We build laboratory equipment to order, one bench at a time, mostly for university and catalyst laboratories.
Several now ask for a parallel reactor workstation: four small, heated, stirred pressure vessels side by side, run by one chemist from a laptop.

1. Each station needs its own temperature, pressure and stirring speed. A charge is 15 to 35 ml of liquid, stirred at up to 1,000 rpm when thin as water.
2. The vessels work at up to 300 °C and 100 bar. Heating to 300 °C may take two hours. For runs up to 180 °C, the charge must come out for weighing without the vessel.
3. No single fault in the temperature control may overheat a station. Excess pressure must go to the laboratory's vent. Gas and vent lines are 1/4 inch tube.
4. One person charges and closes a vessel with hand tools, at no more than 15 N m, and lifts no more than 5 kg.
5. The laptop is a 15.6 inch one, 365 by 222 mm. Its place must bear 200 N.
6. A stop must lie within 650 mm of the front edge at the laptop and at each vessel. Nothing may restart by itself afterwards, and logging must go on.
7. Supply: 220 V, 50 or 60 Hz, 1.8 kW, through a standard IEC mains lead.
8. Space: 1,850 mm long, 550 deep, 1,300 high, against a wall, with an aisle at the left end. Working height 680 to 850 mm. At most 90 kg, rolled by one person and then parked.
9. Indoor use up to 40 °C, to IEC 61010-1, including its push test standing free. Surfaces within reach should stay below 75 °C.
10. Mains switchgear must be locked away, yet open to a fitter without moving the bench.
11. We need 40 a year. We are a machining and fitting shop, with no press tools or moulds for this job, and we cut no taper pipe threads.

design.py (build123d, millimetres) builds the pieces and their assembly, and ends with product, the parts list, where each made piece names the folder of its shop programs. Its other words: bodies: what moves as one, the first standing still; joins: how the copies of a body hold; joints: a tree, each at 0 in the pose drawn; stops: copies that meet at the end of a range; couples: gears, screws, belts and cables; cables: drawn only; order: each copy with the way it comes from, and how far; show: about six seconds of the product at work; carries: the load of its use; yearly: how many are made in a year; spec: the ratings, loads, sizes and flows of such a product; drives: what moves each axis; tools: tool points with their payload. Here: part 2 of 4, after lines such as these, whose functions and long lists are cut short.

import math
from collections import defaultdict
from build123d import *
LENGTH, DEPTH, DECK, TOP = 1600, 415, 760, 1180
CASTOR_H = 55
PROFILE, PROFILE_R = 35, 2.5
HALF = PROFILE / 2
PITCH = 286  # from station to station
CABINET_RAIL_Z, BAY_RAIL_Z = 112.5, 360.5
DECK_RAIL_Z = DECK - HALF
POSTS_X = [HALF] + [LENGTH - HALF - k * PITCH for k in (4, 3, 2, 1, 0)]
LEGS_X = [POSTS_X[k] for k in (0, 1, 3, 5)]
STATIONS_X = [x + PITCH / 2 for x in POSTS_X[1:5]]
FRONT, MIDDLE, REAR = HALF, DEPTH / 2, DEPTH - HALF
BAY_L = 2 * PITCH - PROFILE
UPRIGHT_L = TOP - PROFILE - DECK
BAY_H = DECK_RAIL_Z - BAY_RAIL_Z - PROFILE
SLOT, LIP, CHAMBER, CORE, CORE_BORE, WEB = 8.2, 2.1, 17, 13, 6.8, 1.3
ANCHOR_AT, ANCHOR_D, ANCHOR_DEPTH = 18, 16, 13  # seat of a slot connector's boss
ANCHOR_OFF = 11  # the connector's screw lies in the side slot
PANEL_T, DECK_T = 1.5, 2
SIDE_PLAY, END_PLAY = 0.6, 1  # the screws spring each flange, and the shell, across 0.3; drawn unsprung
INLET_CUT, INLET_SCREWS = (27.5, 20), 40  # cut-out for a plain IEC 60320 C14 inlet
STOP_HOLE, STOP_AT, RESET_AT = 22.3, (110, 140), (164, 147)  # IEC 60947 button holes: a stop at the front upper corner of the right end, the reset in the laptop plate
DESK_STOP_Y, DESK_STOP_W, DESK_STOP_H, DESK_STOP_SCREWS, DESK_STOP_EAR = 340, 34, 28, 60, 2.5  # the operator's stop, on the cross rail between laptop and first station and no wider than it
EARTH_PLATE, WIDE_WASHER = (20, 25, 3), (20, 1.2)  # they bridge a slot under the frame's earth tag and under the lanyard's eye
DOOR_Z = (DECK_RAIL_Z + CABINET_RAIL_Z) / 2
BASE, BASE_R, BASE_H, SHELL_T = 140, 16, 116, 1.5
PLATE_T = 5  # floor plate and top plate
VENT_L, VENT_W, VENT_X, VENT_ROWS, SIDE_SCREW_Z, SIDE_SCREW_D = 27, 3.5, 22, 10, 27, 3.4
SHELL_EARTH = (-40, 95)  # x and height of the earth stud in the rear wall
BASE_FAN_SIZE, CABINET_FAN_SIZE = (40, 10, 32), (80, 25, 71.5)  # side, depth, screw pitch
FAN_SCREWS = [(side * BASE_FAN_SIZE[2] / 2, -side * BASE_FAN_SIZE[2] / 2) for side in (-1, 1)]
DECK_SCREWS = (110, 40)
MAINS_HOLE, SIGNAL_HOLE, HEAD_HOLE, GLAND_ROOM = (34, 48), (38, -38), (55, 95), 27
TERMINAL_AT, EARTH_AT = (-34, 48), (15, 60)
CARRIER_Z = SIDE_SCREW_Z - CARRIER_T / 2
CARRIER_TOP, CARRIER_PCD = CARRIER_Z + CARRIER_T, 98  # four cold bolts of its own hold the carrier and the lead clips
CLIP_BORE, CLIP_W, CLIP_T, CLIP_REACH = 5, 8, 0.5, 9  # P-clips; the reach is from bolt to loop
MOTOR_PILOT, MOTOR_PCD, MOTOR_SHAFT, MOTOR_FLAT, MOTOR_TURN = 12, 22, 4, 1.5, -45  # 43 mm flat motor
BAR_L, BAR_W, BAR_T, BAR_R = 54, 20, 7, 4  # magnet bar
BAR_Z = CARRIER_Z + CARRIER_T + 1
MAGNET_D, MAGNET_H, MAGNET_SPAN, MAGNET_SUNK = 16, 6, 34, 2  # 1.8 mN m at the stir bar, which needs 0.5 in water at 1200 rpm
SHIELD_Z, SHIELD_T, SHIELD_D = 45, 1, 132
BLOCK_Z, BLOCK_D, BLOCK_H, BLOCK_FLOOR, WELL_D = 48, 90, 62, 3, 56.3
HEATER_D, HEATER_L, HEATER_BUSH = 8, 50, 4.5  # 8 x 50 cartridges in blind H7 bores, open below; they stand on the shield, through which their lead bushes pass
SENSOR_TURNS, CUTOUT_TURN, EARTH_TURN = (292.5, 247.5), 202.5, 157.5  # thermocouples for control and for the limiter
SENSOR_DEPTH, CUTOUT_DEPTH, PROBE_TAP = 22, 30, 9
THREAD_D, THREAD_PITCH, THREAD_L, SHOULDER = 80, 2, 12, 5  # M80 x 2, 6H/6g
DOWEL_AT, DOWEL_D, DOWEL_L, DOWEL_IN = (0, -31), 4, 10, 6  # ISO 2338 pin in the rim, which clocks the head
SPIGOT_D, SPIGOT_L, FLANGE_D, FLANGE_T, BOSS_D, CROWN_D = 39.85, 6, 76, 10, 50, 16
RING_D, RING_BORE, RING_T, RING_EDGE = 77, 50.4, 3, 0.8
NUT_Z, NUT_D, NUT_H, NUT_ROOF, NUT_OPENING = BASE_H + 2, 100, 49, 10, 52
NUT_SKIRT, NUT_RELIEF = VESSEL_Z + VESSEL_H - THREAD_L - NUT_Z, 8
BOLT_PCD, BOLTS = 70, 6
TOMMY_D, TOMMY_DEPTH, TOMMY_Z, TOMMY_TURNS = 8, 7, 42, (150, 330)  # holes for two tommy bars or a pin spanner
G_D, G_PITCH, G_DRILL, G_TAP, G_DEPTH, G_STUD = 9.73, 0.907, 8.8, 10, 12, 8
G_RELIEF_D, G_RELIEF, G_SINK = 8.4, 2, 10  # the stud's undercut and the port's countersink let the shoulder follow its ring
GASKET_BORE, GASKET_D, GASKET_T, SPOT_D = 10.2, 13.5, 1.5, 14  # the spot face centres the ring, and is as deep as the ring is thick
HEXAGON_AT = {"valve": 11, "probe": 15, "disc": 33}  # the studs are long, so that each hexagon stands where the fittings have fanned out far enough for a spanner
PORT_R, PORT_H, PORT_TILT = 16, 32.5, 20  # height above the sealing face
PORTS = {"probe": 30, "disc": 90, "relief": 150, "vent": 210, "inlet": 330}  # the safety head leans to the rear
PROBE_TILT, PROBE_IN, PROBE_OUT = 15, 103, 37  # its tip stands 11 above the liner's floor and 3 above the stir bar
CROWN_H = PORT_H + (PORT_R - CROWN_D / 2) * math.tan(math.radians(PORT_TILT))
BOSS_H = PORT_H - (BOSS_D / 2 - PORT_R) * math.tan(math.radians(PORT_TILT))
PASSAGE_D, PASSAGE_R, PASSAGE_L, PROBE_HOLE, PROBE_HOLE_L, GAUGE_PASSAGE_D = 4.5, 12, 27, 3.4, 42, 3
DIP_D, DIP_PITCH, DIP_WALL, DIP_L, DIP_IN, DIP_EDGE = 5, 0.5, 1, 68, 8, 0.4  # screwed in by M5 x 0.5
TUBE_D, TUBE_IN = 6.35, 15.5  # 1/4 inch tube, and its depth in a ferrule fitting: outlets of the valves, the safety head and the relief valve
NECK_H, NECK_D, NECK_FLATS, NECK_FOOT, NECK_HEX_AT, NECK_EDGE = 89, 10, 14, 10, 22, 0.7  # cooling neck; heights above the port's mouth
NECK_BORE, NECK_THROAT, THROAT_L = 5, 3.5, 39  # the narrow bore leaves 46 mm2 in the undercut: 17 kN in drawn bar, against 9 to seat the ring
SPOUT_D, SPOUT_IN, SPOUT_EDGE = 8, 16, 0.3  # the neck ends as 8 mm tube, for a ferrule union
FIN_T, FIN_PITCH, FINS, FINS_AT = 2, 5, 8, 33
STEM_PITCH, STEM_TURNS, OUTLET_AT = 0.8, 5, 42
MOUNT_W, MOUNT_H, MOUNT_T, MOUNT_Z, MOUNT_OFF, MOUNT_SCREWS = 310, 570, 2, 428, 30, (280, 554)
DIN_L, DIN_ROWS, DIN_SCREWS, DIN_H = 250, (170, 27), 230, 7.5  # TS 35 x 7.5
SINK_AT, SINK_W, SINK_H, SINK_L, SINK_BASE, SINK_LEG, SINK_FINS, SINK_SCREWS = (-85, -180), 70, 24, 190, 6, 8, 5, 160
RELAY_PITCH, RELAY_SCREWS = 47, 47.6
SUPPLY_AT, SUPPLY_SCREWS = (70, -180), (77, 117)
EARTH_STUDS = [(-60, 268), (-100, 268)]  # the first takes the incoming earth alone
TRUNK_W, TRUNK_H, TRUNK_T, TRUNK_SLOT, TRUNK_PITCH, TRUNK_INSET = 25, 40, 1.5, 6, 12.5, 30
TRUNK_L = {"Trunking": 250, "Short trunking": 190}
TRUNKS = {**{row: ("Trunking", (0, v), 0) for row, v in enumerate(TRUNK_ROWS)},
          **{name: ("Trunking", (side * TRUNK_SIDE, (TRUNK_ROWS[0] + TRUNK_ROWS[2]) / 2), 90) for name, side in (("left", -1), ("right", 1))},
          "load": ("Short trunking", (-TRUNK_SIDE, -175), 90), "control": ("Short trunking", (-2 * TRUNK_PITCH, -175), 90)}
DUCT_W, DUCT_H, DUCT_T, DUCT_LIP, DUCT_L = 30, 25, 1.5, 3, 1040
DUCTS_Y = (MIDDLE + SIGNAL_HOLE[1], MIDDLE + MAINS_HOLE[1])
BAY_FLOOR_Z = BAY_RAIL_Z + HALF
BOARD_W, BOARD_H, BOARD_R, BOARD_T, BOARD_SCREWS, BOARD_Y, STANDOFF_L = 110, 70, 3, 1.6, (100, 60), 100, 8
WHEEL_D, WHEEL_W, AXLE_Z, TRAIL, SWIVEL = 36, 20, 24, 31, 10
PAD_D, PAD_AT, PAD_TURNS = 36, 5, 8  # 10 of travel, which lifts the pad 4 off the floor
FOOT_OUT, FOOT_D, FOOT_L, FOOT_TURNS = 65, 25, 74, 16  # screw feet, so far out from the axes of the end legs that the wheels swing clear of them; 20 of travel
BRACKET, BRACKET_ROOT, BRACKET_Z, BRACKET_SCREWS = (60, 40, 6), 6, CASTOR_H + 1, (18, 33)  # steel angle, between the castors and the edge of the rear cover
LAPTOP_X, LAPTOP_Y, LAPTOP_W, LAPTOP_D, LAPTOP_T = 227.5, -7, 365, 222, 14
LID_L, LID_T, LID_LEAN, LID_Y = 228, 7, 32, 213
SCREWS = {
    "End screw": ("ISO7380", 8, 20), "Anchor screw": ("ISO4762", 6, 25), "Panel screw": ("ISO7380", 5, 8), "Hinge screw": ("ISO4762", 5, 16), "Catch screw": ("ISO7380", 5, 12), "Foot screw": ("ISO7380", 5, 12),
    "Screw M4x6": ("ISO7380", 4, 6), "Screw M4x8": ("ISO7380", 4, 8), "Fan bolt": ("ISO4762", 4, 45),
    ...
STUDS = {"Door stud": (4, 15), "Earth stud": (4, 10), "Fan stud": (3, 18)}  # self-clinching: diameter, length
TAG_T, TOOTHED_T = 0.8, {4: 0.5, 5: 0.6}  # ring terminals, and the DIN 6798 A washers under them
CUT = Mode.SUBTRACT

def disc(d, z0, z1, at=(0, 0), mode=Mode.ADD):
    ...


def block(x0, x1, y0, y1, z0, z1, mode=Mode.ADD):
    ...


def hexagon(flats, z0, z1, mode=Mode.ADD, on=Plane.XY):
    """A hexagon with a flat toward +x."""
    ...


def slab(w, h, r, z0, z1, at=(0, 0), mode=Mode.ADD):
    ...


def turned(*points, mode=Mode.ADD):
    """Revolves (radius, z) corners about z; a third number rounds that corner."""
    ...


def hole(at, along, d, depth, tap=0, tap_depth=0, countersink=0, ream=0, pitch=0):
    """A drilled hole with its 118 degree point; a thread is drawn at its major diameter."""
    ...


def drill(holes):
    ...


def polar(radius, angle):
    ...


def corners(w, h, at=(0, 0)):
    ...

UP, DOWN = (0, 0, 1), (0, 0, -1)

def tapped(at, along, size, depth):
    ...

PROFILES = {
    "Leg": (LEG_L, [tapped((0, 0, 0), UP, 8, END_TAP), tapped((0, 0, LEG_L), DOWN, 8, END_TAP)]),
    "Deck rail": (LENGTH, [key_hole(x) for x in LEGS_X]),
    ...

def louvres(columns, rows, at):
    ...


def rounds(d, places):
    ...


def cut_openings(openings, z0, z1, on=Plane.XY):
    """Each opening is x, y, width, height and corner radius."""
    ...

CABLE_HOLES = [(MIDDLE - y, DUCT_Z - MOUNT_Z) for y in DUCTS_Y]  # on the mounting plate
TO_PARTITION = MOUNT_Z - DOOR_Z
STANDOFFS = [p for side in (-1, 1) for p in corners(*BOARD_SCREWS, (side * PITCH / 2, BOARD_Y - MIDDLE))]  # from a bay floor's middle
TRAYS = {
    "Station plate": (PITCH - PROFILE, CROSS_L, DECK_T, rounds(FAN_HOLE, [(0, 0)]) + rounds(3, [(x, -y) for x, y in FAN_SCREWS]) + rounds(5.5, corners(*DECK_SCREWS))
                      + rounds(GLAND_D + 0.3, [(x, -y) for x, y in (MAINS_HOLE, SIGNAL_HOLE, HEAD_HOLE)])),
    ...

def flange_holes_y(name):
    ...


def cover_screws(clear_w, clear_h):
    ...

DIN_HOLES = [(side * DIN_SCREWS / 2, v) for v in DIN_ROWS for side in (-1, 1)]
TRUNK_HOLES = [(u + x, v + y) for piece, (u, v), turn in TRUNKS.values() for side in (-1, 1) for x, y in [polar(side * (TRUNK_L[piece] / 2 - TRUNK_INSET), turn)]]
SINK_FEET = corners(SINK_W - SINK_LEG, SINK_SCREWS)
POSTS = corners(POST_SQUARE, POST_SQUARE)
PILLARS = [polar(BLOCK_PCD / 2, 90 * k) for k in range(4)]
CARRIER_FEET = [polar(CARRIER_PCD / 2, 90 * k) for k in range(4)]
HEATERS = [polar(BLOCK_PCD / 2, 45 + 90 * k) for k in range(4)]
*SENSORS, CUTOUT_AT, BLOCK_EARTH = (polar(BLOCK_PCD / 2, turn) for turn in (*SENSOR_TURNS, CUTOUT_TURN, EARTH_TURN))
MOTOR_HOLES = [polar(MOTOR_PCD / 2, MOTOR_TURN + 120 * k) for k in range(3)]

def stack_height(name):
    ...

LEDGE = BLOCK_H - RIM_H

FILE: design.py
def port(name):
    """A port's mouth on the head: z along its axis, x outward."""
    if name == "pressure":
        return Pos(0, 0, CROWN_H)
    return Rot(0, 0, PORTS[name]) * Pos(PORT_R, 0, PORT_H) * Rot(0, PROBE_TILT if name == "probe" else PORT_TILT, 0)


# From below: the passages to the ports, the dip tube's thread in one of them, and the dowel's hole
HEAD_HOLES = [dict(at=(0, 0, -SPIGOT_L), along=UP, d=GAUGE_PASSAGE_D, depth=CROWN_H - G_DEPTH + SPIGOT_L),
              *[dict(at=(*polar(PASSAGE_R, PORTS[name]), -SPIGOT_L), along=UP, d=PASSAGE_D, depth=PASSAGE_L) for name in ("disc", "relief", "vent")],
              dict(at=(*polar(PASSAGE_R, PORTS["inlet"]), -SPIGOT_L), along=UP, d=PASSAGE_D, depth=PASSAGE_L, tap=DIP_D, pitch=DIP_PITCH, tap_depth=DIP_IN + 2),
              dict(at=(*DOWEL_AT, 0), along=UP, d=DOWEL_D + 0.5, depth=DOWEL_L - DOWEL_IN + 1)]


def head_section():
    spigot, flange, boss = SPIGOT_D / 2, FLANGE_D / 2, BOSS_D / 2
    below = [(0, -SPIGOT_L), (spigot - 0.8, -SPIGOT_L), (spigot, 0.8 - SPIGOT_L), (spigot, 0), (flange - 0.5, 0), (flange, 0.5)]
    return below + [(flange, FLANGE_T - 0.5), (flange - 0.5, FLANGE_T), (boss, FLANGE_T, 0.8), (boss, BOSS_H), (CROWN_D / 2, CROWN_H), (0, CROWN_H)]


def make_head():
    """The sealing face lies on z = 0."""
    with BuildPart() as head:
        turned(*head_section())
        for name in ("pressure", *PORTS):
            mouth = Plane(port(name))
            with Locations(mouth.location):
                disc(SPOT_D, -GASKET_T, GASKET_T, mode=CUT)
            hole(mouth.offset(-GASKET_T).origin, -mouth.z_dir, G_DRILL, G_DEPTH - GASKET_T, G_D, G_TAP - GASKET_T, G_SINK)
            if name == "probe":
                hole(mouth.origin, -mouth.z_dir, PROBE_HOLE, PROBE_HOLE_L)
        drill(HEAD_HOLES)
    return head.part


def make_sealing_ring():
    """It lies under a shoulder at z = 0."""
    with BuildPart() as ring:
        disc(GASKET_D, -GASKET_T, 0)
        disc(GASKET_BORE, -GASKET_T, 0, mode=CUT)
    return ring.part


def make_thrust_ring():
    with BuildPart() as ring:
        inner, outer = RING_BORE / 2, RING_D / 2
        turned((inner + RING_EDGE, 0), (outer, 0), (outer, RING_T), (inner, RING_T), (inner, RING_EDGE))
    return ring.part


NUT_HOLES = [tapped((*polar(BOLT_PCD / 2, 360 / BOLTS * k), NUT_H), DOWN, 8, NUT_ROOF + 3) for k in range(BOLTS)]
TOMMY_HOLES = [dict(at=(*polar(NUT_D / 2, turn), TOMMY_Z), along=(*polar(-1, turn), 0), d=TOMMY_D, depth=TOMMY_DEPTH) for turn in TOMMY_TURNS]


def nut_section():
    r, thread, free, opening, roof = NUT_D / 2, THREAD_D / 2, THREAD_D / 2 + 0.5, NUT_OPENING / 2, NUT_H - NUT_ROOF
    outside = [(free + 1, 0), (r - 1, 0), (r, 1), (r, NUT_H - 1), (r - 1, NUT_H), (opening + 0.5, NUT_H), (opening, NUT_H - 0.5)]
    return outside + [(opening, roof), (free, roof), (free, roof - NUT_RELIEF), (thread, roof - NUT_RELIEF), (thread, NUT_SKIRT), (free, NUT_SKIRT), (free, 1)]


def make_closure_nut():
    with BuildPart() as nut:
        turned(*nut_section())
        drill(NUT_HOLES + TOMMY_HOLES)
    return nut.part


def make_dip_tube():
    """Threaded at the top, so that it comes off for cleaning."""
    with BuildPart() as tube:
        r = DIP_D / 2
        turned((r - DIP_WALL, 0), (r, 0), (r, DIP_L - DIP_EDGE), (r - DIP_EDGE, DIP_L), (r - DIP_WALL, DIP_L))
    return tube.part


FINS_END = FINS_AT + (FINS - 1) * FIN_PITCH + FIN_T
NECK_GROOVES = [(NECK_FOOT, NECK_HEX_AT)] + [(FINS_AT + k * FIN_PITCH + FIN_T, FINS_AT + (k + 1) * FIN_PITCH) for k in range(FINS - 1)]
SPOUT_DEPTH = NECK_H + G_STUD - THROAT_L


def neck_section():
    """Without its undercut, grooves and hexagon."""
    r, shoulder, spout = G_D / 2, GASKET_D / 2, SPOUT_D / 2
    stud = [(0, -G_STUD), (r - NECK_EDGE, -G_STUD), (r, NECK_EDGE - G_STUD), (r, 0), (shoulder, 0)]
    return stud + [(shoulder, FINS_END), (spout, FINS_END, 1), (spout, NECK_H - SPOUT_EDGE), (spout - SPOUT_EDGE, NECK_H), (0, NECK_H)]


def undercut():
    """The thread relief of a G 1/8 stud, under a shoulder at z = 0."""
    turned((G_RELIEF_D / 2, -G_RELIEF), (G_D, -G_RELIEF), (G_D, 0), (G_RELIEF_D / 2, 0), mode=CUT)


def make_cooling_neck():
    """A G 1/8 stud with a sealing shoulder below, and a tube end above; it keeps the transmitter and the relief valve near 60 C."""
    with BuildPart() as neck:
        turned(*neck_section())
        undercut()
        for z0, z1 in NECK_GROOVES:
            disc(GASKET_D + 1, z0, z1, mode=CUT)
        disc(NECK_D, 0, FINS_END)
        hexagon(NECK_FLATS, NECK_HEX_AT, FINS_AT, on=Plane.XY.rotated((0, 0, 30)))
        disc(NECK_THROAT, -G_STUD, NECK_H, mode=CUT)
        hole((0, 0, NECK_H), DOWN, NECK_BORE, SPOUT_DEPTH)
    return neck.part


def stud_foot(kind, flats=14, high=6):
    """Male G 1/8 end, sealing shoulder, shank and hexagon; the shoulder is z = 0."""
    disc(G_D, -G_STUD, 0)
    undercut()
    disc(GASKET_D, 0, 2)
    disc(10, 2, HEXAGON_AT[kind])
    hexagon(flats, HEXAGON_AT[kind], HEXAGON_AT[kind] + high)


def ferrule_inlet():
    """Union for the neck's tube end, which bottoms at z = 0. The unit is turned to where it should point and held by its hexagon while the nut is drawn up; nut and ferrules are drawn as one with it."""
    hexagon(16, -SPOUT_IN, -3)
    disc(12.7, -3, 0)
    disc(SPOUT_D, -SPOUT_IN, 0, mode=CUT)


def ferrule_outlet():
    """Branch toward +x, with a nut and ferrule for 1/4 inch tube."""
    outlet = Plane((0, 0, OUTLET_AT), x_dir=UP, z_dir=(1, 0, 0))
    hexagon(14, 19, 30, on=outlet)
    with Locations(outlet.location):
        disc(10, 0, 19)
        disc(PASSAGE_D, 0, 30, mode=CUT)
        disc(TUBE_D, 30 - TUBE_IN, 30, mode=CUT)


def make_probe_fitting():
    with BuildPart() as fitting:
        stud_foot("probe")
        disc(8, 21, 24)
        hexagon(11, 24, 35)
        disc(3.175, -G_STUD, 35, mode=CUT)
    return fitting.part


def make_probe_sheath():
    with BuildPart() as sheath:
        disc(3.175, -PROBE_IN, PROBE_OUT)
    return sheath.part


def make_probe_plug():
    with BuildPart() as plug:
        slab(8, 16, 2, PROBE_OUT, PROBE_OUT + 20)
    return plug.part


def make_burst_disc_holder():
    """Straight safety head: one spanner holds the large hexagon while another draws the clamp above it down on the disc. The ferrule on top takes the tube to the laboratory's vent or catch pot."""
    with BuildPart() as holder:
        stud_foot("disc", 17, 9)
        disc(11, 42, 55)
        hexagon(14, 44, 51)
        hexagon(14, 54, 66)
        disc(NECK_THROAT, -G_STUD, 36, mode=CUT)
        disc(PASSAGE_D, 36.5, 66, mode=CUT)
        disc(TUBE_D, 66 - TUBE_IN, 66, mode=CUT)
    return holder.part


def make_valve_body():
    """Angle needle valve; the union nut above its stud is drawn up with the outlet turned outward."""
    with BuildPart() as body:
        stud_foot("valve", 12)
        disc(10, HEXAGON_AT["valve"], 34)
        hexagon(14, 21, 31)
        slab(16, 16, 3, 33, 54)
        disc(12, 54, 69)
        hexagon(16, 58, 62)
        hexagon(13, 69, 82)
        ferrule_outlet()
        turned((0, -G_STUD), (1.5, -G_STUD), (1.5, 35), (2, 37), (3.4, 37), (3.4, 54), (2.5, 54), (2.5, 82), (0, 82), mode=CUT)
    return body.part


def make_valve_stem():
    """Needle, back-seating collar, M5 spindle and the knob's cap."""
    with BuildPart() as stem:
        turned((0, 33), (1, 33), (2, 37), (2, 48), (3, 48), (3, 50), (2.5, 50), (2.5, 105), (14, 105), (14, 106), (11, 107), (0, 107))
    return stem.part


def make_valve_knob():
    with BuildPart() as knob:
        turned((2.5, 88), (8, 88), (9, 96), (19, 97, 2), (19, 106, 3), (14, 106), (14, 105), (2.5, 105))
    return knob.part


def make_relief_valve():
    """Its outlet is a 1/4 inch tube end, for the ferrule of the line to the laboratory's vent or catch pot, and is aimed to the rear left."""
    outlet = Plane((0, 0, 27), x_dir=UP, z_dir=(1, 0, 0))
    with BuildPart() as valve:
        ferrule_inlet()
        hexagon(14, 0, 10)
        turned((0, 10), (8, 10), (11.5, 20), (11.5, 46), (7.5, 50), (7.5, 56), (0, 56))
        for side in (-1, 1):
            block(-12, 12, side * 13 - 4, side * 13 + 4, 10, 50, CUT)  # spanner flats of the forged body
        hexagon(17, 56, 60)
        turned((0, 60), (8.5, 60), (9.5, 61.5), (9.5, 74.5), (8.5, 74.5), (8.5, 76), (0, 76))  # spring cap, with a seam to its lock nut and a groove under its hexagon
        hexagon(19, 76, 83)
        turned((0, 83), (9, 83), (7.5, 85), (0, 85))
        hole((*polar(11.5, 140), 26), (*polar(-1, 140), 0), 2, 1.5)  # weep hole
        with Locations(outlet.location):
            disc(12, 0, 16)
            disc(TUBE_D, 16, 16.5 + TUBE_IN)
            disc(PASSAGE_D, 5, 16.5 + TUBE_IN, mode=CUT)
        disc(NECK_THROAT, 0, 20, mode=CUT)
    return valve.part


TRANSMITTER_L = 54


def make_transmitter():
    with BuildPart() as body:
        ferrule_inlet()
        hexagon(14, 0, 9)
        hexagon(18, 9, 15)
        turned((0, 15), (9.5, 15), (9.5, 45), (8.5, 46), (8.5, TRANSMITTER_L), (0, TRANSMITTER_L))
        disc(NECK_THROAT, 0, 10, mode=CUT)
    return body.part


def make_transmitter_plug():
    """Angled plug to EN 175301-803 form C; its gland points to -x."""
    with BuildPart() as plug:
        slab(16, 16, 6.5, TRANSMITTER_L, TRANSMITTER_L + 27)
        fillet(plug.edges().group_by(Axis.Z)[-1], 1.5)
        with Locations(Location((0, 0, TRANSMITTER_L + 23), (0, -90, 0))):
            disc(9, 0, 13)
            disc(12, 13, 21)
            disc(4, 19, 21, mode=CUT)
    return plug.part


# ---------------------------------------------------------------- controls

def sink_section():
    with BuildSketch() as section:
        Rectangle(SINK_W, SINK_BASE, align=(Align.CENTER, Align.MAX))
        with GridLocations(SINK_W - SINK_LEG, 0, 2, 1):
            Rectangle(SINK_LEG, SINK_H, align=(Align.CENTER, Align.MAX))
        with GridLocations(8, 0, SINK_FINS, 1):
            Rectangle(2.5, SINK_H - 4, align=(Align.CENTER, Align.MAX))
    return section.sketch


RELAYS_V = [(k - 1.5) * RELAY_PITCH for k in range(4)]
SINK_HOLES = ([tapped((side * RELAY_SCREWS / 2, 0, v), (0, -1, 0), 4, SINK_BASE + 2) for v in RELAYS_V for side in (-1, 1)]
              + [tapped((u, -SINK_H, v), (0, 1, 0), 4, 8) for u, v in SINK_FEET])


def make_heat_sink():
    """Extruded along z; the relays sit on y = 0."""
    with BuildPart() as sink:
        extrude(sink_section(), SINK_L / 2, both=True)
        drill(SINK_HOLES)
    return sink.part


def duct_section():
    with BuildSketch() as section:
        with Locations((0, DUCT_H / 2)):
            Rectangle(DUCT_W, DUCT_H)
            Rectangle(DUCT_W - 2 * DUCT_T, DUCT_H - 2 * DUCT_T, mode=CUT)
        with Locations((0, DUCT_H)):
            Rectangle(DUCT_W - 2 * DUCT_LIP, DUCT_H, mode=CUT)
    return section.sketch


DUCT_HOLES = [dict(at=(0, 0, side * PITCH), along=(0, 1, 0), d=4.5, depth=3) for side in (-1, 1)]


def make_cable_duct():
    with BuildPart() as duct:
        extrude(duct_section(), DUCT_L / 2, both=True)
        drill(DUCT_HOLES)
    return duct.part


def make_station_board():
    with BuildPart() as board:
        slab(BOARD_W, BOARD_H, BOARD_R, 0, BOARD_T)
        cut_openings(rounds(3.2, corners(*BOARD_SCREWS)), 0, BOARD_T)
    return board.part


def make_board_standoff():
    with BuildPart() as standoff:
        turned((1.5, 0), (2.1, 0), (2.1, STANDOFF_L), (1.5, STANDOFF_L))
    return standoff.part


def make_plate_standoff():
    with BuildPart() as standoff:
        hexagon(8, 0, MOUNT_OFF)
        disc(5, 0, 10, mode=CUT)
        disc(5, MOUNT_OFF - 10, MOUNT_OFF, mode=CUT)
    return standoff.part


def make_din_rail():
    with BuildPart() as rail:
        block(-DIN_L / 2, DIN_L / 2, -13.5, 13.5, 0, DIN_H)
        block(-DIN_L / 2, DIN_L / 2, -17.5, 17.5, DIN_H - 1, DIN_H)
        block(-DIN_L / 2, DIN_L / 2, -12.5, 12.5, 1, DIN_H, CUT)
        for side in (-1, 1):
            disc(4.5, 0, 1, (side * DIN_SCREWS / 2, 0), CUT)
    return rail.part


def make_trunking(name):
    """Slotted wiring channel along x; the beads on its fingers hold the lid."""
    length, half = TRUNK_L[name], TRUNK_W / 2
    with BuildPart() as trunk:
        with BuildSketch(Plane.YZ):
            side = [(half, 0), (half, TRUNK_H - 2), (half + 0.5, TRUNK_H - 2), (half, TRUNK_H), (half - TRUNK_T, TRUNK_H), (half - TRUNK_T, TRUNK_T)]
            Polygon(*side, *[(-y, z) for y, z in reversed(side)], align=None)
        extrude(amount=length / 2, both=True)
        with Locations((0, 0, 5)), GridLocations(TRUNK_PITCH, 0, 2 * int((length - 2 * TRUNK_SLOT) / 2 / TRUNK_PITCH) + 1, 1):
            Box(TRUNK_SLOT, 2 * TRUNK_W, TRUNK_H, align=(Align.CENTER, Align.CENTER, Align.MIN), mode=CUT)
        cut_openings(rounds(4.5, [(end * (length / 2 - TRUNK_INSET), 0) for end in (-1, 1)]), 0, TRUNK_T)
    return trunk.part


def make_trunking_lid(name):
    half = TRUNK_W / 2
    with BuildPart() as lid:
        with BuildSketch(Plane.YZ):
            side = [(half + 0.6, TRUNK_H), (half + 0.6, TRUNK_H - 2), (half + 0.05, TRUNK_H - 2), (half + 0.6, TRUNK_H - 4), (half + 1.6, TRUNK_H - 4), (half + 1.6, TRUNK_H + 1.2)]
            Polygon(*side, *[(-y, z) for y, z in reversed(side)], align=None)
        extrude(amount=TRUNK_L[name] / 2, both=True)
    return lid.part


# Rail modules: width, height, depth, poles; their row and their places along it
MODULES = {
    "Breaker": (36, 84, 70, 2, 0, [-85]), "Contactor": (54, 84, 66, 6, 0, [-38]), "Fuse holder": (17.5, 80, 64, 1, 0, [0, 18, 36, 54]), "Low voltage terminals": (57, 56, 44, 11, 0, [93]),
    "Heater terminals": (78, 56, 44, 13, 1, [-85]), "Controller": (108, 90, 62, 12, 1, [9]), "Bus converter": (24, 90, 58, 3, 1, [76]), "Limiter": (36, 90, 62, 8, 1, [107]),
}


def pole_x(name, k):
    width, _, _, poles = MODULES[name][:4]
    return (k - (poles - 1) / 2) * width / poles


def make_module(name):
    """A module for a 35 mm DIN rail, with its spring clip round the rail's flanges and a row of screw terminals above and below."""
    width, height, depth, poles = MODULES[name][:4]
    with BuildPart() as module:
        block(-width / 2, width / 2, -height / 2, height / 2, 3, 0.7 * depth)
        block(-width / 2, width / 2, -height / 4, height / 4, 3, depth)
        block(-width / 2, width / 2, -17.5, 17.5, DIN_H - 1, DIN_H, CUT)
        block(-width / 2, width / 2, -16.5, 16.5, 3, DIN_H, CUT)
        cut_openings(rounds(4, [(pole_x(name, k), side * 0.38 * height) for k in range(poles) for side in (-1, 1)]), 0.7 * depth - 3, 0.7 * depth)
    return module.part


def make_relay():
    with BuildPart() as relay:
        slab(60, 45, 2, 0, 23)
        for side in (-1, 1):
            block(side * 25 - 6, side * 25 + 6, -5, 5, 3, 23, CUT)
            disc(4.5, 0, 3, (side * RELAY_SCREWS / 2, 0), CUT)
        for at in corners(46, 25.4):
            disc(8, 21, 23, at, CUT)
    return relay.part


def make_power_supply():
    """The terminals lie at +y."""
    with BuildPart() as supply:
        block(-48.5, 48.5, -79.5, 79.5, 0, 30)
        block(-46, 46, 62.5, 79.5, 14, 30, CUT)
        cut_openings([(0, y, 70, 3, 1.5) for y in range(-64, 50, 8)], 29, 30)
        for at in corners(*SUPPLY_SCREWS):
            disc(3, 0, 4, at, CUT)
    return supply.part


def make_mains_inlet():
    """A plain C14 socket, with its flange on z = 0."""
    with BuildPart() as inlet:
        slab(50, 24, 5, 0, 3)
        slab(INLET_CUT[0] - 0.3, INLET_CUT[1] - 0.3, 1.5, -24, 0)
        slab(24, 16.5, 3, -14, 3, mode=CUT)
        for x, y in ((-7, -1.5), (0, 2.5), (7, -1.5)):
            block(x - 1, x + 1, y - 2, y + 2, -14, 0)
        cut_openings(rounds(3.4, [(side * INLET_SCREWS / 2, 0) for side in (-1, 1)]), 0, 3)
    return inlet.part


def make_fan_filter():
    with BuildPart() as guard:
        slab(84, 84, 5, 0, 8)
        disc(76, 0, 6.5, mode=CUT)
        cut_openings(louvres(1, 5, (0, 0)) + rounds(4.5, corners(CABINET_FAN_SIZE[2], CABINET_FAN_SIZE[2])), 0, 8)
    return guard.part


GUARD_T = 2


def make_fan_guard():
    """Rings on a cross, too close for a finger."""
    side, _, pitch = CABINET_FAN_SIZE
    with BuildPart() as guard:
        with BuildSketch():
            for r in range(side // 2, 5, -7):
                Circle(r)
                Circle(r - GUARD_T, mode=CUT)
            for turn in (-45, 45):
                Rectangle(pitch * math.sqrt(2), GUARD_T, rotation=turn)
            with Locations(*corners(pitch, pitch)):
                Circle(4.2)
                Circle(2.25, mode=CUT)
        extrude(amount=GUARD_T)
    return guard.part


def make_stop_body():
    """The collar seats on the panel at z = 0."""
    with BuildPart() as body:
        turned((0, -14), (11, -14), (11, 0), (14.75, 0), (14.75, 11), (8.05, 11), (8.05, 2), (9.1, 2), (9.1, -5), (0, -5))
    return body.part


def make_stop_head():
    with BuildPart() as head:
        turned((0, 0), (9, 0), (9, 2), (8, 2), (8, 20), (20, 24, 1), (20, 35, 5), (0, 39))
    return head.part


def make_desk_stop_housing():
    """A low box with a fixing ear at each end, for the slot of a profile that runs along y; its cord grip points to -x, and its contacts stay undrawn."""
    with BuildPart() as housing:
        slab(DESK_STOP_W / 2, DESK_STOP_SCREWS + 14, 6, 0, DESK_STOP_EAR)
        slab(DESK_STOP_W, DESK_STOP_SCREWS - 16, 8, 0, DESK_STOP_H)
        chamfer(housing.edges().group_by(Axis.Z)[-1], 2)
        with Locations(Location((0, 0, DESK_STOP_H / 2), (0, -90, 0))):
            disc(10, 0, DESK_STOP_W / 2 + 6)
        turned((0, DESK_STOP_H - 9), (9.1, DESK_STOP_H - 9), (9.1, DESK_STOP_H - 2), (8.05, DESK_STOP_H - 2), (8.05, DESK_STOP_H), (0, DESK_STOP_H), mode=CUT)
        cut_openings(rounds(5.5, [(0, side * DESK_STOP_SCREWS / 2) for side in (-1, 1)]), 0, DESK_STOP_EAR)
    return housing.part


def make_desk_stop_head():
    """The housing's top is z = 0."""
    with BuildPart() as head:
        turned((0, -4), (9, -4), (9, -2), (8, -2), (8, 6), (16, 10, 1), (16, 20, 5), (0, 23))
    return head.part


def make_reset_body():
    """The bezel seats on the panel at z = 0."""
    with BuildPart() as body:
        turned((0, -14), (11, -14), (11, 0), (14.75, 0), (14.75, 9), (12.75, 11), (11.3, 11), (11.3, 1), (0, 1))
    return body.part


def make_reset_head():
    with BuildPart() as head:
        turned((0, 5), (11.25, 5), (11.25, 11, 0.8), (0, 11))
    return head.part


def make_button_contacts(blocks, t):
    """Fixing ring with its contact blocks, behind a sheet of thickness t."""
    with BuildPart() as contacts:
        disc(29, -16, -t)
        block(-5 * blocks, 5 * blocks, -19, 19, -47, -16)
        disc(22, -15, 0, mode=CUT)
    return contacts.part


def make_ring_terminal(screw):
    with BuildPart() as terminal:
        disc(2 * screw + 0.5, 0, TAG_T)
        block(0, 14, -1.8, 1.8, 0, TAG_T)
        block(8, 14, -1.8, 1.8, 0, 3.6)
        disc(screw + 0.2, 0, TAG_T, mode=CUT)
    return terminal.part


def make_block_earth_tag():
    """A nickel ring terminal, bent up at a right angle."""
    with BuildPart() as terminal:
        disc(10.5, 0, TAG_T)
        block(0, 6.4, -1.8, 1.8, 0, TAG_T)
        block(5.6, 6.4, -1.8, 1.8, 0, 13)
        block(5.4, 8.2, -1.6, 1.6, 7, 13)
        disc(5.2, 0, TAG_T, mode=CUT)
    return terminal.part


def make_earth_plate():
    """It lies across a slot that runs along x; the ridges under it cut through the anodising on both lips."""
    along, across, t = EARTH_PLATE
    with BuildPart() as plate:
        slab(along, across, 2, 0, t)
        with BuildSketch(Plane.XZ):
            with GridLocations(2, 0, along // 2 - 2, 1):
                Polygon((-0.6, 0), (0.6, 0), (0, 0.6), align=None)
        extrude(amount=across, both=True, mode=CUT)
        disc(5.3, 0, t, mode=CUT)
    return plate.part


def make_wide_washer():
    d, t = WIDE_WASHER
    with BuildPart() as washer:
        disc(d, 0, t)
        disc(5.3, 0, t, mode=CUT)
    return washer.part


def make_toothed_washer(screw):
    """Its teeth, drawn pressed flat, bite through paint and anodising."""
    with BuildPart() as washer:
        with BuildSketch():
            Circle(screw)
            Circle(screw / 2 + 0.15, mode=CUT)
            with PolarLocations(screw, 10):
                Rectangle(screw / 2, 0.5, mode=CUT)
        extrude(amount=TOOTHED_T[screw])
    return washer.part


# ---------------------------------------------------------------- laptop

LID_Z = LAPTOP_T + LID_T / 2
SPEAKER_BAR, TOUCH_BUTTON = (330, 20, 1, LAPTOP_T - 1, LAPTOP_T, (0, 188)), (86, 11, 2, LAPTOP_T - 1, LAPTOP_T, (-25, 22))
SCREEN = (338, 190, 122)  # width, height, middle above the hinge
BEZEL_LAP, SCREEN_ROOM = 2, 1.5
LID_HINGE_X, LID_HINGE_W, LID_SEAM = 110, 40, 11
KEYBOARD, KEY_PITCH, KEY_GAP, PAD_GAP = (326, 98, 122), (16.5, 16), 2.5, 6  # width, depth and middle of its tray; the number pad stands apart
LIGHTS_AT, LIGHTS_PITCH, BAR_BUTTONS_X = (-120, 6), 9, 150
SIDE_PORTS = [(190, 14, 6, 1), (75, 13, 5, 1), (32, 5, 5, 2.5), (18, 5, 5, 2.5)]  # y, width, height, corner radius


def keys():
    """Column, row and width in keys: the main block with its space bar, and the number pad."""
    return [(i, j, 1) for i in range(19) for j in range(6) if j or not 4 <= i <= 8] + [(6, 0, 5)]

def make_laptop_base():
    with BuildPart() as base:
        slab(LAPTOP_W, LAPTOP_D, 8, 0, LAPTOP_T, (0, LAPTOP_D / 2))
        chamfer(base.edges().group_by(Axis.Z)[0], 4)
        slab(*KEYBOARD[:2], 2, LAPTOP_T - 1.5, LAPTOP_T, (0, KEYBOARD[2]), CUT)
        slab(86, 38, 2, LAPTOP_T - 0.5, LAPTOP_T, (-25, 49), CUT)
        slab(*SPEAKER_BAR, mode=CUT)
        slab(*TOUCH_BUTTON, mode=CUT)
        for side in (-1, 1):
            block(side * LID_HINGE_X - LID_HINGE_W / 2, side * LID_HINGE_X + LID_HINGE_W / 2, LID_Y - 3.5, LID_Y + 3.5, LAPTOP_T, LID_Z + 3.5)
        with Locations(Location((0, LID_Y, LID_Z), (0, 90, 0))):
            Cylinder(1.52, LAPTOP_W, mode=CUT)
        with BuildSketch(Plane.XY.offset(LAPTOP_T - 1.5)):
            for i, j, wide in keys():
                with Locations(((i - 9) * KEY_PITCH[0] + math.copysign(PAD_GAP / 2, i - 14.5), KEYBOARD[2] + (j - 2.5) * KEY_PITCH[1])):
                    Rectangle(wide * KEY_PITCH[0] - KEY_GAP, KEY_PITCH[1] - KEY_GAP)
        extrude(amount=1.5)
        cut_openings([(LIGHTS_AT[0] + k * LIGHTS_PITCH, LIGHTS_AT[1], 4, 2, 1) for k in range(-2, 3)], LAPTOP_T - 0.6, LAPTOP_T)
        cut_openings([(y, LAPTOP_T - 5, *size) for y, *size in SIDE_PORTS], -LAPTOP_W / 2, 8 - LAPTOP_W / 2, Plane.YZ)
    return base.part


def make_laptop_bar():
    with BuildPart() as bar:
        slab(*SPEAKER_BAR)
        cut_openings(rounds(7, [(side * BAR_BUTTONS_X, SPEAKER_BAR[5][1]) for side in (-1, 1)]), LAPTOP_T - 0.4, LAPTOP_T)
    return bar.part


def make_laptop_button():
    with BuildPart() as button:
        slab(*TOUCH_BUTTON)
    return button.part


def make_laptop_lid():
    """Hinged on x, it rises along y; the screen faces +z."""
    with BuildPart() as lid:
        slab(LAPTOP_W, LID_L + 8, 8, -LID_T / 2, LID_T / 2, (0, LID_L / 2 - 4))
        block(-LAPTOP_W, LAPTOP_W, -10, 0, -LID_T, LID_T, CUT)
        with Locations(Rot(0, 90, 0)):
            Cylinder(LID_T / 2, LAPTOP_W)
        for side in (-1, 1):
            block(side * LID_HINGE_X - LID_HINGE_W / 2 - 0.3, side * LID_HINGE_X + LID_HINGE_W / 2 + 0.3, -5, 7, -LID_T, LID_T, CUT)
        block(-LAPTOP_W, LAPTOP_W, LID_SEAM - 0.4, LID_SEAM + 0.4, LID_T / 2 - 0.5, LID_T, CUT)  # seam between bezel and hinge cover
        with Locations(Rot(0, 90, 0)):
            Cylinder(1.5, LAPTOP_W - 10)
        slab(*SCREEN[:2], 1, LID_T / 2 - 1.5, LID_T / 2, (0, SCREEN[2]), CUT)
        slab(*[size + 2 * (BEZEL_LAP + SCREEN_ROOM) for size in SCREEN[:2]], 1, LID_T / 2 - 2, LID_T / 2 - 1, (0, SCREEN[2]), CUT)
    return lid.part


def make_laptop_screen():
    with BuildPart() as screen:
        slab(*[size + 2 * BEZEL_LAP for size in SCREEN[:2]], 1, LID_T / 2 - 2, LID_T / 2 - 1, (0, SCREEN[2]))
    return screen.part


# ---------------------------------------------------------------- standard fasteners

def make_screw(name):
    standard, d, length = SCREWS[name]
    key = {3: 2, 4: 2.5, 5: 3, 6: 4, 8: 5}[d]
    with BuildPart() as screw:
        shank = [(0, -length), (0.4 * d, -length), (d / 2, 0.1 * d - length)]
        if standard == "ISO7380":
            r, h = {3: 2.85, 4: 3.8, 5: 4.75, 8: 7}[d], 0.55 * d
            turned(*shank, (d / 2, 0), (r, 0), (r, 0.15 * h), (0.8 * r, 0.62 * h), (0.42 * r, h), (0, h))
            hexagon(key, 0.4 * h, h, CUT)
        elif standard == "ISO4762":
            r = {4: 3.5, 5: 4.25, 6: 5, 8: 6.5}[d]
            turned(*shank, (d / 2, 0), (r, 0), (r, 0.9 * d), (r - 0.1 * d, d), (0, d))
            hexagon(d - 1 - d // 8, 0.45 * d, d, CUT)
        elif standard == "ISO10642":
            turned(*shank, (d / 2, -0.62 * d), (1.12 * d, 0), (0, 0))
            hexagon(key, -0.4 * d, 0, CUT)
        else:
            turned(*shank, (d / 2, 0), (0, 0))
            hexagon(d / 2, -2, 0, CUT)
    return screw.part


def make_nut(d, locking=False):
    with BuildPart() as nut:
        hexagon({3: 5.5, 4: 7}[d], 0, 0.8 * d)
        if locking:
            disc(1.65 * d, 0, d + 1)
        disc(d, 0, d + 1, mode=CUT)
    return nut.part


# ---------------------------------------------------------------- where each copy goes, in the order of assembly

PLACES, BODIES = defaultdict(list), defaultdict(list, frame=[])
JOINS, JOINTS, STOPS, COUPLES, DRIVES, CABLES, ORDER = [], [], [], [], [], [], []
X, Y, Z = Vector(1, 0, 0), Vector(0, 1, 0), Vector(0, 0, 1)
FLIP = Rot(180, 0, 0)


def frame(origin, x_dir, z_dir):
    return Plane(origin, x_dir, z_dir).location


def axis(place):
    return Plane(place).z_dir


def numbers(vector):
    return [round(v, 4) for v in vector]


def copy(piece, place, body="frame"):
    PLACES[piece].append(place)
    name = f"{piece}-{len(PLACES[piece])}"
    BODIES[body].append(name)
    return name


def put(names, way=None, travel=0):
    step = {"put": [names] if isinstance(names, str) else names}
    return {**step, "from": numbers(way), "travel": travel} if way else step


def via(step, *moves):
    """The same step, with the further moves that take it out into the open."""
    return {"put": step["put"], "path": [numbers(Vector(step["from"]) * step["travel"]), *map(numbers, moves)]}


def group(name, steps, way, travel):
    return [{"group": name, "steps": steps}, put("@" + name, way, travel)]


def screws(piece, places, body="frame"):
    """Screws that all go in the same way."""
    return put([copy(piece, place, body) for place in places], axis(places[0]), SCREWS[piece][2] + 1)


def nuts(d, places, body="frame", kind="Nut"):
    return put([copy(f"{kind} M{d}", place, body) for place in places], axis(places[0]), 12)


def studs(piece, places, sheet, body="frame"):
    names = [copy(piece, place, body) for place in places]
    JOINS.extend([name, sheet, "press"] for name in names)
    return put(names, -axis(places[0]), STUDS[piece][1] + 1)


def slot_nut(face):
    """Dropped into the slot that runs along x in this face, and turned a quarter."""
    place = face * Pos(0, 0, -LIP)
    return {**put(copy("Slot nut", place), axis(place), 12), "turn": {"at": numbers(place.position), "axis": numbers(axis(place)), "angle": 90}}


def grommets(piece, places, sheet):
    names = [copy(piece, place) for place in places]
    JOINS.extend([name, sheet, "snap"] for name in names)
    return put(names, axis(places[0]), 8)


def earth_tag(d, face, body="frame", piece=None):
    """Steps that lay a toothed washer and a ring terminal on a face, and the face that the screw or nut then bears on."""
    tag = face * Pos(0, 0, TOOTHED_T[d])
    return [put(copy(f"Toothed washer M{d}", face, body), axis(face), 12), put(copy(piece or f"Earth tag M{d}", tag, body), axis(face), 12)], tag * Pos(0, 0, TAG_T)


def joint(name, kind, on, moves, place, **more):
    JOINTS.append({"name": name, "type": kind, "on": on, "moves": moves, "at": numbers(place.position), "axis": numbers(axis(place)), **more})


def cable(d, finish, *points, start=()):
    """A lead along straight runs, with its corners bent at three diameters or more; start is what goes before it on a moving body."""
    points, through = [Vector(p) for p in points], []
    ways = [(b - a).normalized() for a, b in zip(points, points[1:])]
    through.append((points[0], ways[0]))
    for corner, before, after in zip(points[1:], ways, ways[1:]):
        reach = d * max(0.5, 3.2 * math.tan(math.radians(before.get_angle(after)) / 2))
        if (corner - before * reach - through[-1][0]).dot(before) > d:
            through.append((corner - before * reach, before))
        through.append((corner + after * reach, after))
    if (points[-1] - through[-1][0]).dot(ways[-1]) < 0.5:
        through.pop()
    through.append((points[-1], ways[-1]))
    CABLES.append({"d": d, "finish": finish, "through": [*start, *[["frame", numbers(p), numbers(way)] for p, way in through]]})


def anchored(piece, place, ends=2):
    """A profile with a slot connector at one end or both: boss, screw, and the nut that slides into the next profile."""
    bar = copy(piece, place)
    steps = [put(bar)]
    for end in (place, place * Pos(0, 0, PROFILES[piece][0]) * FLIP)[:ends]:
        boss = copy("Anchor boss", end)
        steps += group(f"{boss} with screw", [put(boss), screws("Anchor screw", [end * Pos(ANCHOR_OFF, 0, ANCHOR_AT - 1)])], Plane(end).x_dir, 20)
        steps.append(put(copy("Anchor nut", end * Pos(ANCHOR_OFF, 0, -LIP)), -axis(end), 10))
    return bar, steps


def fit_tray(name, place, fit_out=lambda sheet: []):
    """Slot nuts, then the tray with what it carries, then its screws from inside."""
    between, _, t, _ = TRAYS[name]
    sides = [[place * frame((side * between / 2, y, HALF), Y, -side * X) for y in flange_holes_y(name)] for side in (-1, 1)]
    ORDER.extend(slot_nut(face) for side in sides for face in side)
    sheet = copy(name, place)
    steps, way = fit_out(sheet), -axis(place)
    ORDER.extend(group(f"{sheet} fitted", [put(sheet), *steps], way, 60) if steps else [put(sheet, way, 30)])
    ORDER.extend(via(screws("Panel screw", [face * Pos(0, 0, t + SIDE_PLAY / 2) for face in side]), -way * 30, Y * (DEPTH + 20)) for side in sides)


def fit_cover(name, x, clear_w, clear_h, fit_out=lambda sheet, place: []):
    place = frame((x, DEPTH, DECK - PROFILE - clear_h / 2), -X, Y)
    faces = [place * Pos(u, v) for u, v in cover_screws(clear_w, clear_h)]
    ORDER.extend(slot_nut(face) for face in faces)
    sheet = copy(name, place)
    steps = fit_out(sheet, place)
    ORDER.extend(group(f"{sheet} fitted", [put(sheet), *steps], Y, 50) if steps else [put(sheet, Y, 10)])
    ORDER.append(screws("Panel screw", [face * Pos(0, 0, PANEL_T) for face in faces]))


def build_frame():
    """Everything slides along the slots: rails between the deck rails, then legs, lower rails and gantry."""
    front, rear = (copy("Deck rail", frame((0, y, DECK_RAIL_Z), Z, X)) for y in (FRONT, REAR))
    ORDER.append(put(front))
    for x in POSTS_X:
        bar, steps = anchored("Cross rail", frame((x, PROFILE, DECK_RAIL_Z), X if x < POSTS_X[-1] else -X, Y))
        ORDER.extend(group(f"{bar} anchored", steps, X, LENGTH - x + PROFILE))
    ORDER.append(put(rear, X, LENGTH + 10))
    legs = [(x, y) for x in LEGS_X for y in (FRONT, REAR)]
    for x, y in legs:
        leg = copy("Leg", Pos(x, y, CASTOR_H))
        ORDER.extend(group(f"{leg} with screw", [put(leg), screws("End screw", [Pos(x, y, DECK - PROFILE + LIP)])], X, LENGTH - x + PROFILE))
    lower = [("Bay rail" if k else "Cabinet rail", frame((LEGS_X[k] + HALF, y, BAY_RAIL_Z if k else CABINET_RAIL_Z), -Z, X)) for k in range(3) for y in (FRONT, REAR)]
    lower += [("Cross rail", frame((x, PROFILE, BAY_RAIL_Z if k > 1 else CABINET_RAIL_Z), -Z, Y)) for k, x in enumerate(LEGS_X)]
    for piece, place in lower:
        bar, steps = anchored(piece, place)
        ORDER.extend(group(f"{bar} anchored", steps, -Z, place.position.Z - CASTOR_H + PROFILE))
    for k, (x, y) in enumerate(legs, 1):
        under = Pos(x, y, 0) * Rot(0, 0, SWIVEL)
        wheel, pad = under * frame((0, -TRAIL, AXLE_Z), Y, X), under * Pos(0, PAD_AT)
        parts = [copy("Castor stem", under), copy("Castor body", under, f"castor {k}"), copy("Castor wheel", wheel, f"wheel {k}"), copy("Castor pad", pad, f"pad {k}")]
        ORDER.append(put(parts, -Z, 20))
        joint(f"swivel {k}", "hinge", "frame", f"castor {k}", under * Pos(0, 0, CASTOR_H - 6))
        joint(f"roll {k}", "hinge", f"castor {k}", f"wheel {k}", wheel)
        joint(f"level {k}", "screw", f"castor {k}", f"pad {k}", pad * Pos(0, 0, 21), pitch=1.25, range=[0, 360 * PAD_TURNS])
    for x in POSTS_X:
        bar, steps = anchored("Upright", frame((x, REAR, DECK), X, Z), 1)
        ORDER.extend(group(f"{bar} anchored", [*steps, screws("End screw", [Pos(x, REAR, TOP - PROFILE + LIP)])], X, LENGTH - x + PROFILE))
    ORDER.append(put(copy("Top rail", frame((0, REAR, TOP - HALF), Z, X)), X, LENGTH + 10))
    # Screw feet in front of and behind the end legs, against tipping
    for k, (x, side) in enumerate([(x, side) for x in (LEGS_X[0], LEGS_X[-1]) for side in (-1, 1)], 1):
        y = MIDDLE + side * DEPTH / 2
        faces = [frame((x, y, BRACKET_Z + z), Z, side * Y) for z in BRACKET_SCREWS]
        ORDER.extend(slot_nut(face) for face in faces)
        ORDER.append(put(copy("Foot bracket", Pos(x, y, BRACKET_Z) * Rot(0, 0, 90 - 90 * side)), side * Y, 20))
        ORDER.append(screws("Foot screw", [face * Pos(0, 0, BRACKET[2]) for face in faces]))
        foot = Pos(x, y + side * (FOOT_OUT - HALF), 0)
        ORDER.append(put(copy("Screw foot", foot, f"foot {k}"), -Z, 25))
        joint(f"foot {k}", "screw", "frame", f"foot {k}", foot * Pos(0, 0, BRACKET_Z + BRACKET[2] / 2), pitch=1.25, range=[0, 360 * FOOT_TURNS])


CABINET_X = (LEGS_X[0] + LEGS_X[1]) / 2
BAYS_X = (POSTS_X[2], POSTS_X[4])
PARTITION = frame((LEGS_X[1] + HALF, MIDDLE, DOOR_Z), -Y, -X)
MOUNT = PARTITION * Pos(0, TO_PARTITION, PANEL_T + MOUNT_OFF)  # the mounting plate's back
END = frame((LENGTH, MIDDLE, DECK - PROFILE - BAY_H / 2), -Y, -X)
STOP_BUTTON = END * Pos(*STOP_AT) * FLIP * Rot(0, 0, 90)
RESET_BUTTON = Pos(CABINET_X, MIDDLE, DECK) * Pos(*RESET_AT)
DESK_STOP = Pos(POSTS_X[1], DESK_STOP_Y, DECK)
FRAME_EARTH = Pos(CABINET_X, REAR, CABINET_RAIL_Z + HALF)
BOARD_Z = BAY_FLOOR_Z - PANEL_T + STANDOFF_L


def stop_button(sheet):
    parts = [copy("Stop button body", STOP_BUTTON), copy("Stop button head", STOP_BUTTON, "stop head")]
    joint("stop", "slide", "frame", "stop head", STOP_BUTTON, range=[-5, 0], holds_by=parts)
    return [put(parts, X, 20), put(copy("Stop button contacts", STOP_BUTTON), -X, 20)]


def reset_button():
    parts = [copy("Reset button body", RESET_BUTTON), copy("Reset button head", RESET_BUTTON, "reset head")]
    joint("reset", "slide", "frame", "reset head", RESET_BUTTON, range=[-4, 0])
    return [put(parts, Z, 20), put(copy("Reset button contacts", RESET_BUTTON), -Z, 20)]


def desk_stop():
    """With the one on the right end, it puts a stop within 600 of the deck's front edge at the laptop and at every station."""
    top, feet = DESK_STOP * Pos(0, 0, DESK_STOP_H), [DESK_STOP * Pos(0, side * DESK_STOP_SCREWS / 2) * Rot(0, 0, 90) for side in (-1, 1)]
    parts = [copy("Desk stop housing", DESK_STOP), copy("Desk stop head", top, "desk stop head")]
    joint("desk stop", "slide", "frame", "desk stop head", top, range=[-5, 0], holds_by=parts)
    ORDER.extend([*map(slot_nut, feet), put(parts, Z, 20), screws("Panel screw", [foot * Pos(0, 0, DESK_STOP_EAR) for foot in feet])])


def partition_fittings(sheet):
    feet = [PARTITION * Pos(u, v) for u, v in corners(*MOUNT_SCREWS, (0, TO_PARTITION))]
    return [grommets("Partition grommet", [PARTITION * Pos(u, v + TO_PARTITION) for u, v in CABLE_HOLES], sheet),
            put([copy("Plate standoff", foot * Pos(0, 0, PANEL_T)) for foot in feet], -X, 10), screws("Panel screw", [foot * FLIP for foot in feet])]


def build_panels():
    fit_tray("Partition", PARTITION, partition_fittings)
    fit_tray("Cabinet floor", frame((CABINET_X, MIDDLE, CABINET_RAIL_Z + HALF), Y, -Z))
    for x in BAYS_X:
        def standoffs(sheet):
            names = [copy("Board standoff", Pos(x + u, MIDDLE + v, BAY_FLOOR_Z - PANEL_T)) for u, v in STANDOFFS]
            JOINS.extend([name, sheet, "press"] for name in names)
            return [put(names, -Z, 10)]
        fit_tray("Bay floor", frame((x, MIDDLE, BAY_FLOOR_Z), Y, -Z), standoffs)
    for y in DUCTS_Y:
        ORDER.append(put(copy("Cable duct", frame((LEGS_X[2], y, BAY_FLOOR_Z), Y, X)), X, 2 * BAY_L + 50))
        ORDER.append(screws("Screw M4x8", [Pos(x, y, BAY_FLOOR_Z + DUCT_T) for x in BAYS_X]))
        ORDER.append(nuts(4, [Pos(x, y, BAY_FLOOR_Z - PANEL_T) * FLIP for x in BAYS_X]))
    for x in STATIONS_X:
        ORDER.append(put(copy("Station board", Pos(x, BOARD_Y, BOARD_Z)), Z, 30))
        ORDER.append(screws("Screw M3x8", [Pos(u, v, BOARD_Z + BOARD_T) for u, v in corners(*BOARD_SCREWS, (x, BOARD_Y))]))
    fit_tray("End panel", END, stop_button)
    fit_tray("Cabinet front", frame((CABINET_X, 0, DOOR_Z), -X, Y))
    for x in BAYS_X:
        fit_tray("Bay front", frame((x, 0, DECK - PROFILE - BAY_H / 2), -X, Y))
    fit_tray("Back panel", frame((CABINET_X, DEPTH - PROFILE, DECK + UPRIGHT_L / 2), -X, Y))


def build_controls():
    """The mounting plate is fitted out on the bench and goes in through the door's opening."""
    face, sheet = MOUNT * Pos(0, 0, MOUNT_T), copy("Mounting plate", MOUNT)
    rails = [copy("DIN rail", face * Pos(0, v)) for v in DIN_ROWS]
    steps = [put(sheet), studs("Earth stud", [MOUNT * Pos(*at) for at in EARTH_STUDS], sheet), grommets("Plate grommet", [MOUNT * Pos(*at) for at in CABLE_HOLES], sheet), put(rails, -X, 10),
             screws("Screw M4x8", [face * Pos(*at, 1) for at in DIN_HOLES]), nuts(4, [MOUNT * Pos(*at) * FLIP for at in DIN_HOLES])]
    for name, (width, _, _, _, row, spots) in MODULES.items():
        for u in spots:
            module = copy(name, face * Pos(u, DIN_ROWS[row]))
            steps.append(put(module, -Y, DIN_L / 2 - u + width))
            JOINS.append([module, rails[row], "clamp"])
    top = face * Pos(*SINK_AT, SINK_H)
    steps += [put(copy("Heat sink", top * Rot(90, 0, 0)), -X, 10), screws("Screw M4x8", [MOUNT * Pos(*SINK_AT) * Pos(*at) * FLIP for at in SINK_FEET]),
              put([copy("Solid state relay", top * Pos(0, v)) for v in RELAYS_V], -X, 10),
              screws("Screw M4x8", [top * Pos(side * RELAY_SCREWS / 2, v, 3) for v in RELAYS_V for side in (-1, 1)]),
              put(copy("Power supply", face * Pos(*SUPPLY_AT)), -X, 10), screws("Screw M3x5", [MOUNT * Pos(*at) * FLIP for at in corners(*SUPPLY_SCREWS, SUPPLY_AT)])]
    for at in EARTH_STUDS:
        tag, seat = earth_tag(4, face * Pos(*at) * Rot(0, 0, 180))
        steps += [*tag, nuts(4, [seat])]
    places = [(piece, face * Pos(*at) * Rot(0, 0, turn)) for piece, at, turn in TRUNKS.values()]
    trunks, lids = ([copy(piece + part, place) for piece, place in places] for part in ("", " lid"))
    JOINS.extend([lid, trunk, "snap"] for lid, trunk in zip(lids, trunks))
    steps += [put(trunks, -X, 10), screws("Screw M4x8", [face * Pos(*at, TRUNK_T) for at in TRUNK_HOLES]), nuts(4, [MOUNT * Pos(*at) * FLIP for at in TRUNK_HOLES])]
    tag, seat = earth_tag(5, FRAME_EARTH * Pos(0, 0, EARTH_PLATE[2]))
    ORDER.extend([slot_nut(FRAME_EARTH), put(copy("Earth plate", FRAME_EARTH), Z, 10), *tag, screws("Frame earth screw", [seat])])
    ORDER.extend(group("controls", steps, -X, 450))
    ORDER.extend([screws("Panel screw", [face * Pos(*at) for at in corners(*MOUNT_SCREWS)]), put(lids, -X, 10)])


def fan(name, piece, place, torque, rpm):
    parts = [copy(f"{piece} frame", place), copy(f"{piece} rotor", place, f"{name} rotor")]
    joint(name, "hinge", "frame", f"{name} rotor", place)
    DRIVES.append({"joint": name, "by": parts, "rated": torque, "peak": 2 * torque, "speed": 6 * rpm})
    return parts


def heater_base(k, deck, sheet):
    """Steps that build a base on its floor plate and screw it and its fan to the station plate. It is wired there, open, and then closed from above."""
    at = lambda xy, z: deck * Pos(*xy, z)
    centre, turning = (0, 0), f"stirrer {k}"
    motor = [copy("Motor stator", at(centre, CARRIER_Z)), copy("Motor rotor", at(centre, CARRIER_Z), turning)]
    bar = copy("Magnet bar", at(centre, BAR_Z), turning)
    magnets = [copy("Magnet", at((side * MAGNET_SPAN / 2, 0), BAR_Z + BAR_T - MAGNET_SUNK), turning) for side in (-1, 1)]
    JOINS.extend([magnet, bar, "glue"] for magnet in magnets)  # epoxy for 200 C, one north and one south pole up; set screw and motor screws take thread locker
    joint(f"stir {k}", "hinge", "frame", turning, at(centre, CARRIER_Z))
    DRIVES.append({"joint": f"stir {k}", "by": motor, "rated": 0.055, "peak": 0.12, "speed": 7200})
    drive = [put(copy("Motor carrier", at(centre, CARRIER_Z))), put(motor, -Z, 20), screws("Motor screw", [at(p, CARRIER_TOP) for p in MOTOR_HOLES]), put(bar, Z, 10),
             screws("Set screw", [deck * frame((0, MOTOR_FLAT + SCREWS["Set screw"][2], BAR_Z + BAR_T / 2), X, Y)], turning), put(magnets, Z, 5)]
    drive[-2]["travel"] = BAR_W / 2
    tag, seat = earth_tag(5, at(BLOCK_EARTH, BLOCK_Z) * Rot(0, 0, EARTH_TURN) * FLIP, piece="Block earth tag")
    heater = [put(copy("Heating block", at(centre, BLOCK_Z))), put([*[copy("Block sensor", at(p, BLOCK_Z)) for p in SENSORS], copy("Cut-out", at(CUTOUT_AT, BLOCK_Z))], -Z, CUTOUT_DEPTH + 2),
              *tag, put(copy("Earth spring", seat), -Z, 15), screws("Block earth screw", [seat * Pos(0, 0, stack_height("Earth spring"))])]
    shield, cartridges = copy("Heat shield", at(centre, SHIELD_Z)), [copy("Cartridge heater", at(p, SHIELD_Z + SHIELD_T)) for p in HEATERS]
    JOINS.extend([cartridge, shield, "rests"] for cartridge in cartridges)  # shut in between the shield and the ends of their bores
    clips = [deck * Rot(0, 0, turn) * Pos(CARRIER_PCD / 2, 0, CARRIER_TOP) for turn in range(0, 360, 90)]
    seats = [at(p, CARRIER_Z) * FLIP for p in PILLARS]
    tag, seat = earth_tag(4, at(EARTH_AT, PLATE_T) * Rot(0, 0, 180))
    base = [put(copy("Floor plate", deck)), put(copy("Ceramic terminal", at(TERMINAL_AT, PLATE_T)), Z, 10), screws("Screw M3x16", [at(TERMINAL_AT, PLATE_T + 12)]),
            *tag, screws("Screw M4x6", [seat]),
            put([copy("Carrier spacer", at(p, PLATE_T)) for p in CARRIER_FEET], Z, 10), *group(f"stirrer drive {k}", drive, Z, 30), screws("Carrier screw", [at(p, 0) * FLIP for p in CARRIER_FEET]),
            put([copy("Lead clip", clip) for clip in clips], Z, 12), nuts(4, [clip * Pos(0, 0, 2 * CLIP_T) for clip in clips]), put(copy("Bar guard", at(centre, CARRIER_TOP)), Z, 15),
            put([copy("Ceramic post", at(p, CARRIER_TOP)) for p in PILLARS], Z, 20), put(shield, Z, 10), put(cartridges, Z, 10), *group(f"heater {k}", heater, Z, HEATER_L + 15),
            put([copy("Block spring", seat) for seat in seats], -Z, CARRIER_Z + 2), screws("Block screw", [seat * Pos(0, 0, stack_height("Block spring")) for seat in seats]),
            put([copy("Corner post", at(p, PLATE_T)) for p in POSTS], Z, 10), screws("Post screw", [at(p, 0) * FLIP for p in POSTS])]
    shell, wall = copy("Shell", at(centre, PLATE_T)), deck * frame((SHELL_EARTH[0], BASE / 2, SHELL_EARTH[1]), -Z, -Y)
    tag, seat = earth_tag(4, wall * Pos(0, 0, SHELL_T))
    casing = [*group(f"shell {k}", [put(shell), studs("Earth stud", [wall], shell), *tag, nuts(4, [seat])], Z, BASE_H),
              *[screws("Screw M3x8", [deck * frame((*polar(BASE / 2, turn), SIDE_SCREW_Z), Z, (*polar(1, turn), 0))]) for turn in range(0, 360, 90)],
              put(copy("Insulation", at(centre, SHIELD_Z + SHIELD_T)), Z, 70), put(copy("Well gasket", at(centre, (BLOCK_Z + LEDGE + BASE_H - PLATE_T) / 2)), Z, 10),
              put(copy("Top plate", at(centre, BASE_H - PLATE_T)), Z, 10), screws("Post screw", [at(p, BASE_H) for p in POSTS])]
    under = lambda xy: at(xy, -DECK_T) * FLIP
    return [studs("Fan stud", [at(p, 0) * FLIP for p in FAN_SCREWS], sheet),
            put([copy("Heater inlet", under(MAINS_HOLE)), *[copy("Gland", under(p)) for p in (SIGNAL_HOLE, HEAD_HOLE)]], -Z, 10),
            put([copy("Gland nut", at(p, 0)) for p in (MAINS_HOLE, SIGNAL_HOLE, HEAD_HOLE)], Z, 10),
            put(fan(f"fan {k}", "Base fan", under(centre), 0.001, 6000), -Z, 20), nuts(3, [at(p, -DECK_T - BASE_FAN_SIZE[1]) * FLIP for p in FAN_SCREWS], kind="Lock nut"),
            *group(f"base {k}", base, Z, 10), put([copy("Toothed washer M5", under(p)) for p in corners(*DECK_SCREWS)], -Z, 10),
            screws("Panel screw", [under(p) * Pos(0, 0, TOOTHED_T[5]) for p in corners(*DECK_SCREWS)]), *casing]
